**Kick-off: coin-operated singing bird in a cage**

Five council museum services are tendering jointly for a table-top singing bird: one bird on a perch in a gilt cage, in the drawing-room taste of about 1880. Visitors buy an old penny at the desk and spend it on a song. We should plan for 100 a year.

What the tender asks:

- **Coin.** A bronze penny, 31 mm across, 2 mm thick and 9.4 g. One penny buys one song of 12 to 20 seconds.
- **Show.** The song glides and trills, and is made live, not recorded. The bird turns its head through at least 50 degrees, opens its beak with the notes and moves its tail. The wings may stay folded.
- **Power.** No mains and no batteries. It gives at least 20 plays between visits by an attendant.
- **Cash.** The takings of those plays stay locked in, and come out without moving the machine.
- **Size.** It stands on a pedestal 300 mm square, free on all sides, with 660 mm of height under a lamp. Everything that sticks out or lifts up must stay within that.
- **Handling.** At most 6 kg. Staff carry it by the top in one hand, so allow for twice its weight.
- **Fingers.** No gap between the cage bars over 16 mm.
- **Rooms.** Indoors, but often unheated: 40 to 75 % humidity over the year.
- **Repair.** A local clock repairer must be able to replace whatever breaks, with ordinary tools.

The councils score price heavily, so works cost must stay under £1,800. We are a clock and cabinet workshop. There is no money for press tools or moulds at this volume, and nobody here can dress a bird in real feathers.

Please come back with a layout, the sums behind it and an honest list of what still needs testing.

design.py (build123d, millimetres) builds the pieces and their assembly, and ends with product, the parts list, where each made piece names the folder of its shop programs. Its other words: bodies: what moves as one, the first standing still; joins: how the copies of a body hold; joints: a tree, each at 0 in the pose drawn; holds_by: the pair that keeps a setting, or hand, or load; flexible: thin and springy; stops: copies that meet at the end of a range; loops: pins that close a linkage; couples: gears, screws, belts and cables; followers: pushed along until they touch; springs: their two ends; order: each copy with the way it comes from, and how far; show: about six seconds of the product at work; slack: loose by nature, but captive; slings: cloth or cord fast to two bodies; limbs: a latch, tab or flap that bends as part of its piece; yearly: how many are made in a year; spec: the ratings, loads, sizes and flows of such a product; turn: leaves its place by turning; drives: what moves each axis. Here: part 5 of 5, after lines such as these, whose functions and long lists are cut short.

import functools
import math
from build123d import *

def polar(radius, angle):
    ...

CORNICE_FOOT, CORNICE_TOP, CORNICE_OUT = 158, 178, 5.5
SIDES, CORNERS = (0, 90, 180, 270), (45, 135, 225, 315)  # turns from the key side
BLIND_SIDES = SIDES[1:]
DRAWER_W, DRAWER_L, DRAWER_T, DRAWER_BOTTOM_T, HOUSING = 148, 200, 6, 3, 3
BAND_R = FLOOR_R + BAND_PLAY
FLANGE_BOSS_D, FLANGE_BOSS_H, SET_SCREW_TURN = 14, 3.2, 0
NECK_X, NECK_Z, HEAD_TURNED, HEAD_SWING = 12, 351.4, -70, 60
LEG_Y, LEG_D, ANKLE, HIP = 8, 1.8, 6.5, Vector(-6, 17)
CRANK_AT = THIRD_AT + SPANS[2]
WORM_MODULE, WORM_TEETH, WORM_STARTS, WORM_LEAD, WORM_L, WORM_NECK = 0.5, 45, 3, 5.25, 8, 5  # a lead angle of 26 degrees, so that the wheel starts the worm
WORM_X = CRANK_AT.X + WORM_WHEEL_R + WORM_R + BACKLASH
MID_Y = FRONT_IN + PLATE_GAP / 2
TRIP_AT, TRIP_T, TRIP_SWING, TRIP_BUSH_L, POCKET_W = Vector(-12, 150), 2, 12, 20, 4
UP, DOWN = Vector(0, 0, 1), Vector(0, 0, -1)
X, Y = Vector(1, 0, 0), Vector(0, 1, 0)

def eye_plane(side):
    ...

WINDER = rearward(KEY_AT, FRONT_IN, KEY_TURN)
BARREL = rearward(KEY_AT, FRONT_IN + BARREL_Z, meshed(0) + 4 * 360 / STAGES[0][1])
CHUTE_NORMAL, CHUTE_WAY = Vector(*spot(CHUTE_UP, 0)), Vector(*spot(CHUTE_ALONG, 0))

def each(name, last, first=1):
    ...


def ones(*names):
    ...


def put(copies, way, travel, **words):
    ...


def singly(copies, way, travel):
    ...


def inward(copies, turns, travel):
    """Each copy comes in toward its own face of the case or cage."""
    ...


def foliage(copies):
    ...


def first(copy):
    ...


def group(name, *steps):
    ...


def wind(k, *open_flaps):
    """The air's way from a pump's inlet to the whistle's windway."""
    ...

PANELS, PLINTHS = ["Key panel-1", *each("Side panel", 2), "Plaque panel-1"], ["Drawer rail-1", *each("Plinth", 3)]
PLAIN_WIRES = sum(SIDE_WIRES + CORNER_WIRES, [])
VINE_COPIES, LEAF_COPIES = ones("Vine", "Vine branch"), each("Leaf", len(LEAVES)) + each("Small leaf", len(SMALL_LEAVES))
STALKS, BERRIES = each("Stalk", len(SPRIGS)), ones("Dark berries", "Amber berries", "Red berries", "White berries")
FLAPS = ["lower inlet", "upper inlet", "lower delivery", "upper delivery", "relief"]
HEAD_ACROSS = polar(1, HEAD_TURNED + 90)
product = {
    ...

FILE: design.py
    "order": [
        group("case", first("Corner panel-1"), put("Key panel-1", Y, 30), put("Side panel-1", -X, 30), put("Corner panel-2", polar(1, 225), 30),
              put("Side panel-2", -Y, 30), put("Corner panel-3", polar(1, 315), 30), put("Plaque panel-1", X, 30), put("Corner panel-4", polar(1, 45), 30),
              *inward(PLINTHS, SIDES, 30), *inward(each("Corner plinth", 4), CORNERS, 30), put(each("Cornice", 4), UP, 30), put(each("Corner cornice", 4), UP, 30),
              *inward(each("Scroll mount", 4), SIDES, 20), *inward(each("Rosette", 4), CORNERS, 20), put("Plaque-1", X, 20),
              *inward([each("Pin", 3 * k + 3, 3 * k + 1) for k in range(4)], SIDES, 20), *inward(each("Pin", 16, 13), CORNERS, 20), put(each("Pin", 18, 17), X, 20)),
        group("chute", first("Chute cheek-1"), *singly(ones("Chute roof", "Chute ramp") + ["Chute cheek-2"], Y, 10), put("Chute foot-1", DOWN, 10), put("Coin mouth-1", -CHUTE_WAY, 10)),
        group("beak", first("Lower beak-1"), put("Beak weight-1", HEAD_ACROSS, 8)),
        group("head", first("Head-1"), put("@beak", polar(1, HEAD_TURNED), 40), put("Beak pin-1", HEAD_ACROSS, 25), put("Upper beak-1", polar(1, HEAD_TURNED), 15),
              *[put(f"Eye-{k + 1}", eye_plane(side).z_dir.rotate(Axis.Z, HEAD_TURNED), 8) for k, side in enumerate((1, -1))]),
        group("neck arm", first("Neck arm-1"), put(ones("Neck peg", "Neck collar"), UP, 8)),
        group("beak wire", first("Beak wire-1"), put("Tappet-1", DOWN, 6), put("Beak spring-1", UP, 30)),
        group("bird works", first("Bird frame-1"), put(each("Bird rod", 2), UP, 200), *singly(ones("Bell crank", "Pivot pin", "Spring peg"), Y, 15), put("@neck arm", Y, 15), put("Neck post-1", UP, 25),
              {"put": ["@beak wire"], "path": [[0, 0, -30], [20, 0, 0]]}, put("Head spring-1", UP, 20), put("Tail arbor-1", -Y, 15), put("Tail lever-1", Y, 15), put("Tail-1", -X, 15)),
        *[group(f"{name} half", first(f"{name} shell-1"), put(f"Leg-{k + 1}", Vector(-HIP.X, 0, ANKLE - HIP.Y).normalized(), 15)) for k, name in enumerate(("Left", "Right"))],
        group("bar", first("Perch bar-1"), put("Vine-1", Y, 135)),
        group("perch", first("Perch post-1"), put("Perch flange-1", DOWN, 25), put("Set screw-1", polar(1, SET_SCREW_TURN), 8), put("Vine branch-1", UP, 55), put("@bar", UP, 35), put("Rod guide-1", DOWN, 10), *foliage(STALKS),
              put("@bird works", UP, 165), put(each("Tappet", 3, 2), DOWN, 6),
              {"put": ["@Left half"], "path": [[0, 14, 0], [0, 0, 70]]}, {"put": ["@Right half"], "path": [[0, -14, 0], [0, 0, 70]]},
              put("Shell screw-1", Y, 15), put("Shell screw-2", -Y, 15), put("Wing-1", Y, 10), put("Wing-2", -Y, 10), put("@head", UP, 15),
              *foliage(LEAF_COPIES), *[put(copy, X, 0, in_place="tied") for copy in BERRIES]),
        group("barrel", first("Barrel-1"), {"put": ["Barrel hook-1"], "path": [list(BARREL.y_axis.direction * -8), [0, 30, 0]]}, put("Mainspring-1", Y, 35),
              group("winding arbor", first("Winding arbor-1"), put("Arbor hook-1", -WINDER.y_axis.direction, 12)), put("@winding arbor", Y, 40), put("Barrel lid-1", Y, 35)),
        group("cam arbor", first("Cam arbor-1"), put("Cam wheel-1", Y, 25)),
        group("third arbor", first("Third arbor-1"), put("Third wheel-1", -Y, 15)),
        group("crank arbor", first("Crank arbor-1"), put("Worm wheel-1", Y, 25)),
        group("lower cock", first("Worm cock-1"), put("End plate-1", DOWN, 5), put("Tiny screw-2", DOWN, 8)),
        group("fly", first("Fly hub-1"), put("Stop wire-1", Y, 25), *singly(ones("Fly", "Fly spring"), UP, 15), put("Fly clip-1", -Y, 25)),
        group("cams", first("Cam hub-1"), *singly(ones("Pitch cam", "Thick spacer", "Note cam", "Thin spacer", "Head cam"), -Y, 20), put(each("Cam screw", 2), -Y, 20)),
        group("pitch lever", first("Song lever-1"), put("Lever bush-1", Y, 8)),
        group("note lever", first("Song lever-2"), put("Lever bush-2", Y, 8)),
        group("head lever", first("Head lever-1"), put("Lever bush-3", -Y, 8)),
        group("gate", first("Gate-1"), put("Spring peg-3", Y, 8)),
        group("coin lever", first("Coin lever-1"), put("Prong-1", -Y, 10), *singly(ones("Pocket ledge", "Steady pin", "Pocket cheek"), Y, 10), put("Coin bush-1", -Y, 25), put("Spring peg-2", Y, 10),
              put("@gate", UP, 35), *singly(ones("Pivot sleeve", "Small screw", "Counterweight"), Y, 12), put("Short screw-5", -Y, 12), put("Gate spring-1", Y, 12)),
        group("movement", first("Front plate-1"), put(each("Pillar", 4), Y, 10), put(each("Washer", 9, 6), -Y, 5), put(each("Frame screw", 8, 5), -Y, 12),
              put(ones("Spring anchor", "Lever post"), -Y, 10), put("Short screw-1", Y, 12),
              *singly(["@third arbor", "@crank arbor", "@barrel", "@cam arbor"], Y, 45),
              put("@lower cock", X, 20), put(each("Small screw", 3, 2), -Y, 10), put("Worm-1", UP, 40, lead=WORM_LEAD, at=[WORM_X, MID_Y, CRANK_AT.Y]), put("Worm cock-2", UP, 12), put(each("Small screw", 5, 4), -Y, 10),
              put("@fly", UP, 10),
              group("back plate", first("Back plate-1"), put(ones("Trip pin", "Trip post", "Click"), Y, 15), put("Click stud-1", Y, 15), put(["Short screw-4", "Washer-10"], -Y, 10), put("Frame screw-9", -Y, 10)),
              put("@back plate", Y, 25),
              put(each("Washer", 5, 2), Y, 5), put(each("Frame screw", 4), Y, 12), put("Ratchet-1", Y, 20), put("Cross pin-1", WINDER.y_axis.direction, 12),
              *singly(ones("Click spring", "Tiny screw", "Stop wheel"), Y, 12), put("Cross pin-4", UP, 12), put("@coin lever", Y, 35), put("Clip-2", -X, 10),
              put("@cams", -Y, 20), put("Cross pin-2", UP, 12), *singly(["@pitch lever", "@note lever", "@head lever"], -Y, 25), put("Clip-1", -X, 10),
              put("Crank-1", -Y, 15), put("Cross pin-3", UP, 12), put("Crank bracket-1", -Y, 15), put(each("Short screw", 3, 2), -Y, 12), put("Link-1", -Y, 10)),
        group("bridge", first("Lid bridge-1"), put("Lid stop-1", DOWN, 10)),
        group("bellows", first("Bellows block-1"), put(each("Flap", 2), X, 5), put("Bellows base-1", DOWN, 10), *singly(ones("Hinge strip", "Divider"), X, 10), put("Middle board-1", UP, 10),
              put("Pump skin-1", X, 100), put("Reservoir floor-1", UP, 10), put(each("Flap", 4, 3), UP, 5), put("Lid rail-1", UP, 10), *singly(["Hinge strip-2", "Reservoir lid-1"], X, 10), put("Reservoir skin-1", X, 100),
              *singly(["Flap-5", "Relief weight-1", "Lid spring-1", "@bridge"], UP, 30), put(each("Tapping screw", 4, 3), UP, 12)),
        group("valve", first("Valve stem-1"), put("Pallet-1", X, 10), put("Pallet pad-1", -X, 85)),
        group("whistle", first("Whistle-1"), put("Whistle plug-1", X, 15)),
        group("chest", first("Wind chest-1"), *singly(["@whistle", "Wind pipe-1", "Whistle stay-1", "Piston-1"], -X, 35), put("@valve", X, 95), put("Valve button-1", -X, 10),
              *singly(ones("Valve spring", "Chest gasket", "Chest cover"), X, 15), put(each("Small screw", 7, 6), X, 10)),
        group("funnel", first("Funnel-1"), put("Funnel lining-1", -Y, 50), put("Funnel cheek-1", -X, 10), put("Funnel cheek-2", X, 10), put("Funnel cover-1", -Y, 10)),
        group("works", first("Deck-1"), put(each("Kicker", 2), DOWN, 5), *singly(["@funnel", "@chest"], UP, 20), put(each("Deck bolt", 7, 5), DOWN, 15), put("@bellows", -Y, 15), put("Block screw-1", DOWN, 30),
              put("Bellows screw-1", UP, 15), put("@movement", UP, 60), put(each("Deck bolt", 4), DOWN, 15), put("Washer-11", X, 15), put("Wrist pin-1", Y, 20), put("Piston spring-1", -Y, 110)),
        first("Bottom board-1"), put(each("Runner", 2), UP, 10), put(each("Runner screw", 4), DOWN, 25), put("@works", UP, 10), put(each("Deck screw", 4), UP, 25),
        group("drawer", first("Drawer bottom-1"), put("Drawer back-1", UP, 5), put("Drawer side-1", X, 8), put("Drawer side-2", -X, 8), put("Drawer front-1", Y, 10),
              put(ones("Lock body", "Lock plug"), Y, 35), *singly(ones("Lock nut", "Lock bolt", "Washer", "Lock screw"), -Y, 15)),
        put("@drawer", Y, DRAWER_L + 10),
        group("floor", first("Floor board-1"), put("Floor cloth-1", UP, 5), put("@perch", UP, 40), put(each("Flange screw", 3), UP, 12), put("@chute", UP, 5), put(each("Tapping screw", 2), UP, 12)),
        group("hood", first("@case"), put("@floor", UP, 30), put(each("Floor screw", 4), DOWN, 22)),
        put("@hood", UP, 170), put(each("Bottom screw", 3), DOWN, 25), put(each("Foot", 4), DOWN, 5), put(each("Foot screw", 4), DOWN, 40),
        group("key", first("Key pipe-1"), put("Key bow-1", Y, 10)), put("@key", Y, 50),
        *[group(f"{level_name} ring", first(f"{level_name} band-1"), *inward(each(f"{level_name} corner band", 4), CORNERS, 10)[:1], *inward(each(f"{level_name} band", 4, 2), BLIND_SIDES, 10),
                *inward(each(f"{level_name} corner band", 4), CORNERS, 10)[1:]) for level_name in ("Lower", "Upper")],
        group("finial", first("Stem-1"), put("Stud-1", DOWN, 10), put("Lower ball-1", UP, 10), put("Ring-1", UP, 15), put("Upper ball-1", UP, 10)),
        *[group(f"twist {k}", first(f"First strand-{k}"), put(f"Second strand-{k}", UP, 0, in_place="wound")) for k in range(1, 9)],
        *[group(f"upright twist {k}", first(f"Upright strand-{2 * k - 1}"), put(f"Upright strand-{2 * k}", UP, 0, in_place="wound")) for k in range(1, 9)],
        group("cage", first("@Upper ring"), put(PLAIN_WIRES, UP, 200), *singly([f"@twist {k}" for k in range(1, 9)], UP, 10),
              *singly([f"@upright twist {k}" for k in range(1, 9)], DOWN, 10), put(each("Hoop", 2), DOWN, 130), put("Dome hoop-1", UP, 60), put("@Lower ring", DOWN, 10), put("Under disc-1", DOWN, 10), *singly(ones("Cap spacer", "Cap"), UP, 10), put("@finial", UP, 25), put("Stud nut-1", DOWN, 12)),
        {"put": ["@cage"], "turn": {"at": [BAND_R, 0, CORNICE_TOP], "axis": [0, 1, 0], "angle": 4.5}, "path": [[30, 0, 25], [0, 0, 200]]},
        *inward(each("Cage screw", 4), SIDES, 15),
    ],
    "show": [
        {"move": {"coin": 5.5}, "seconds": 0.4},
        {"move": {"song": 110, "reservoir": 2}, "seconds": 1.8, "steady": True},
        {"move": {"song": 170, "coin": TRIP_SWING}, "seconds": 1, "steady": True},
        {"move": {"song": 200}, "seconds": 0.5, "steady": True},
        {"move": {"song": 230, "coin": 5.5}, "seconds": 0.5, "steady": True},
        {"move": {"song": 360, "reservoir": 0}, "seconds": 2.1, "steady": True},
        {"move": {"coin": 0}, "seconds": 0.3},
    ],
    "spec": {
        "size": [254, 270, 559],  # the key adds 16 to the width
        "grams": 5600,  # estimated
        "flows": [wind(k, FLAPS[k], FLAPS[k + 2]) for k in (0, 1)],
    },
}
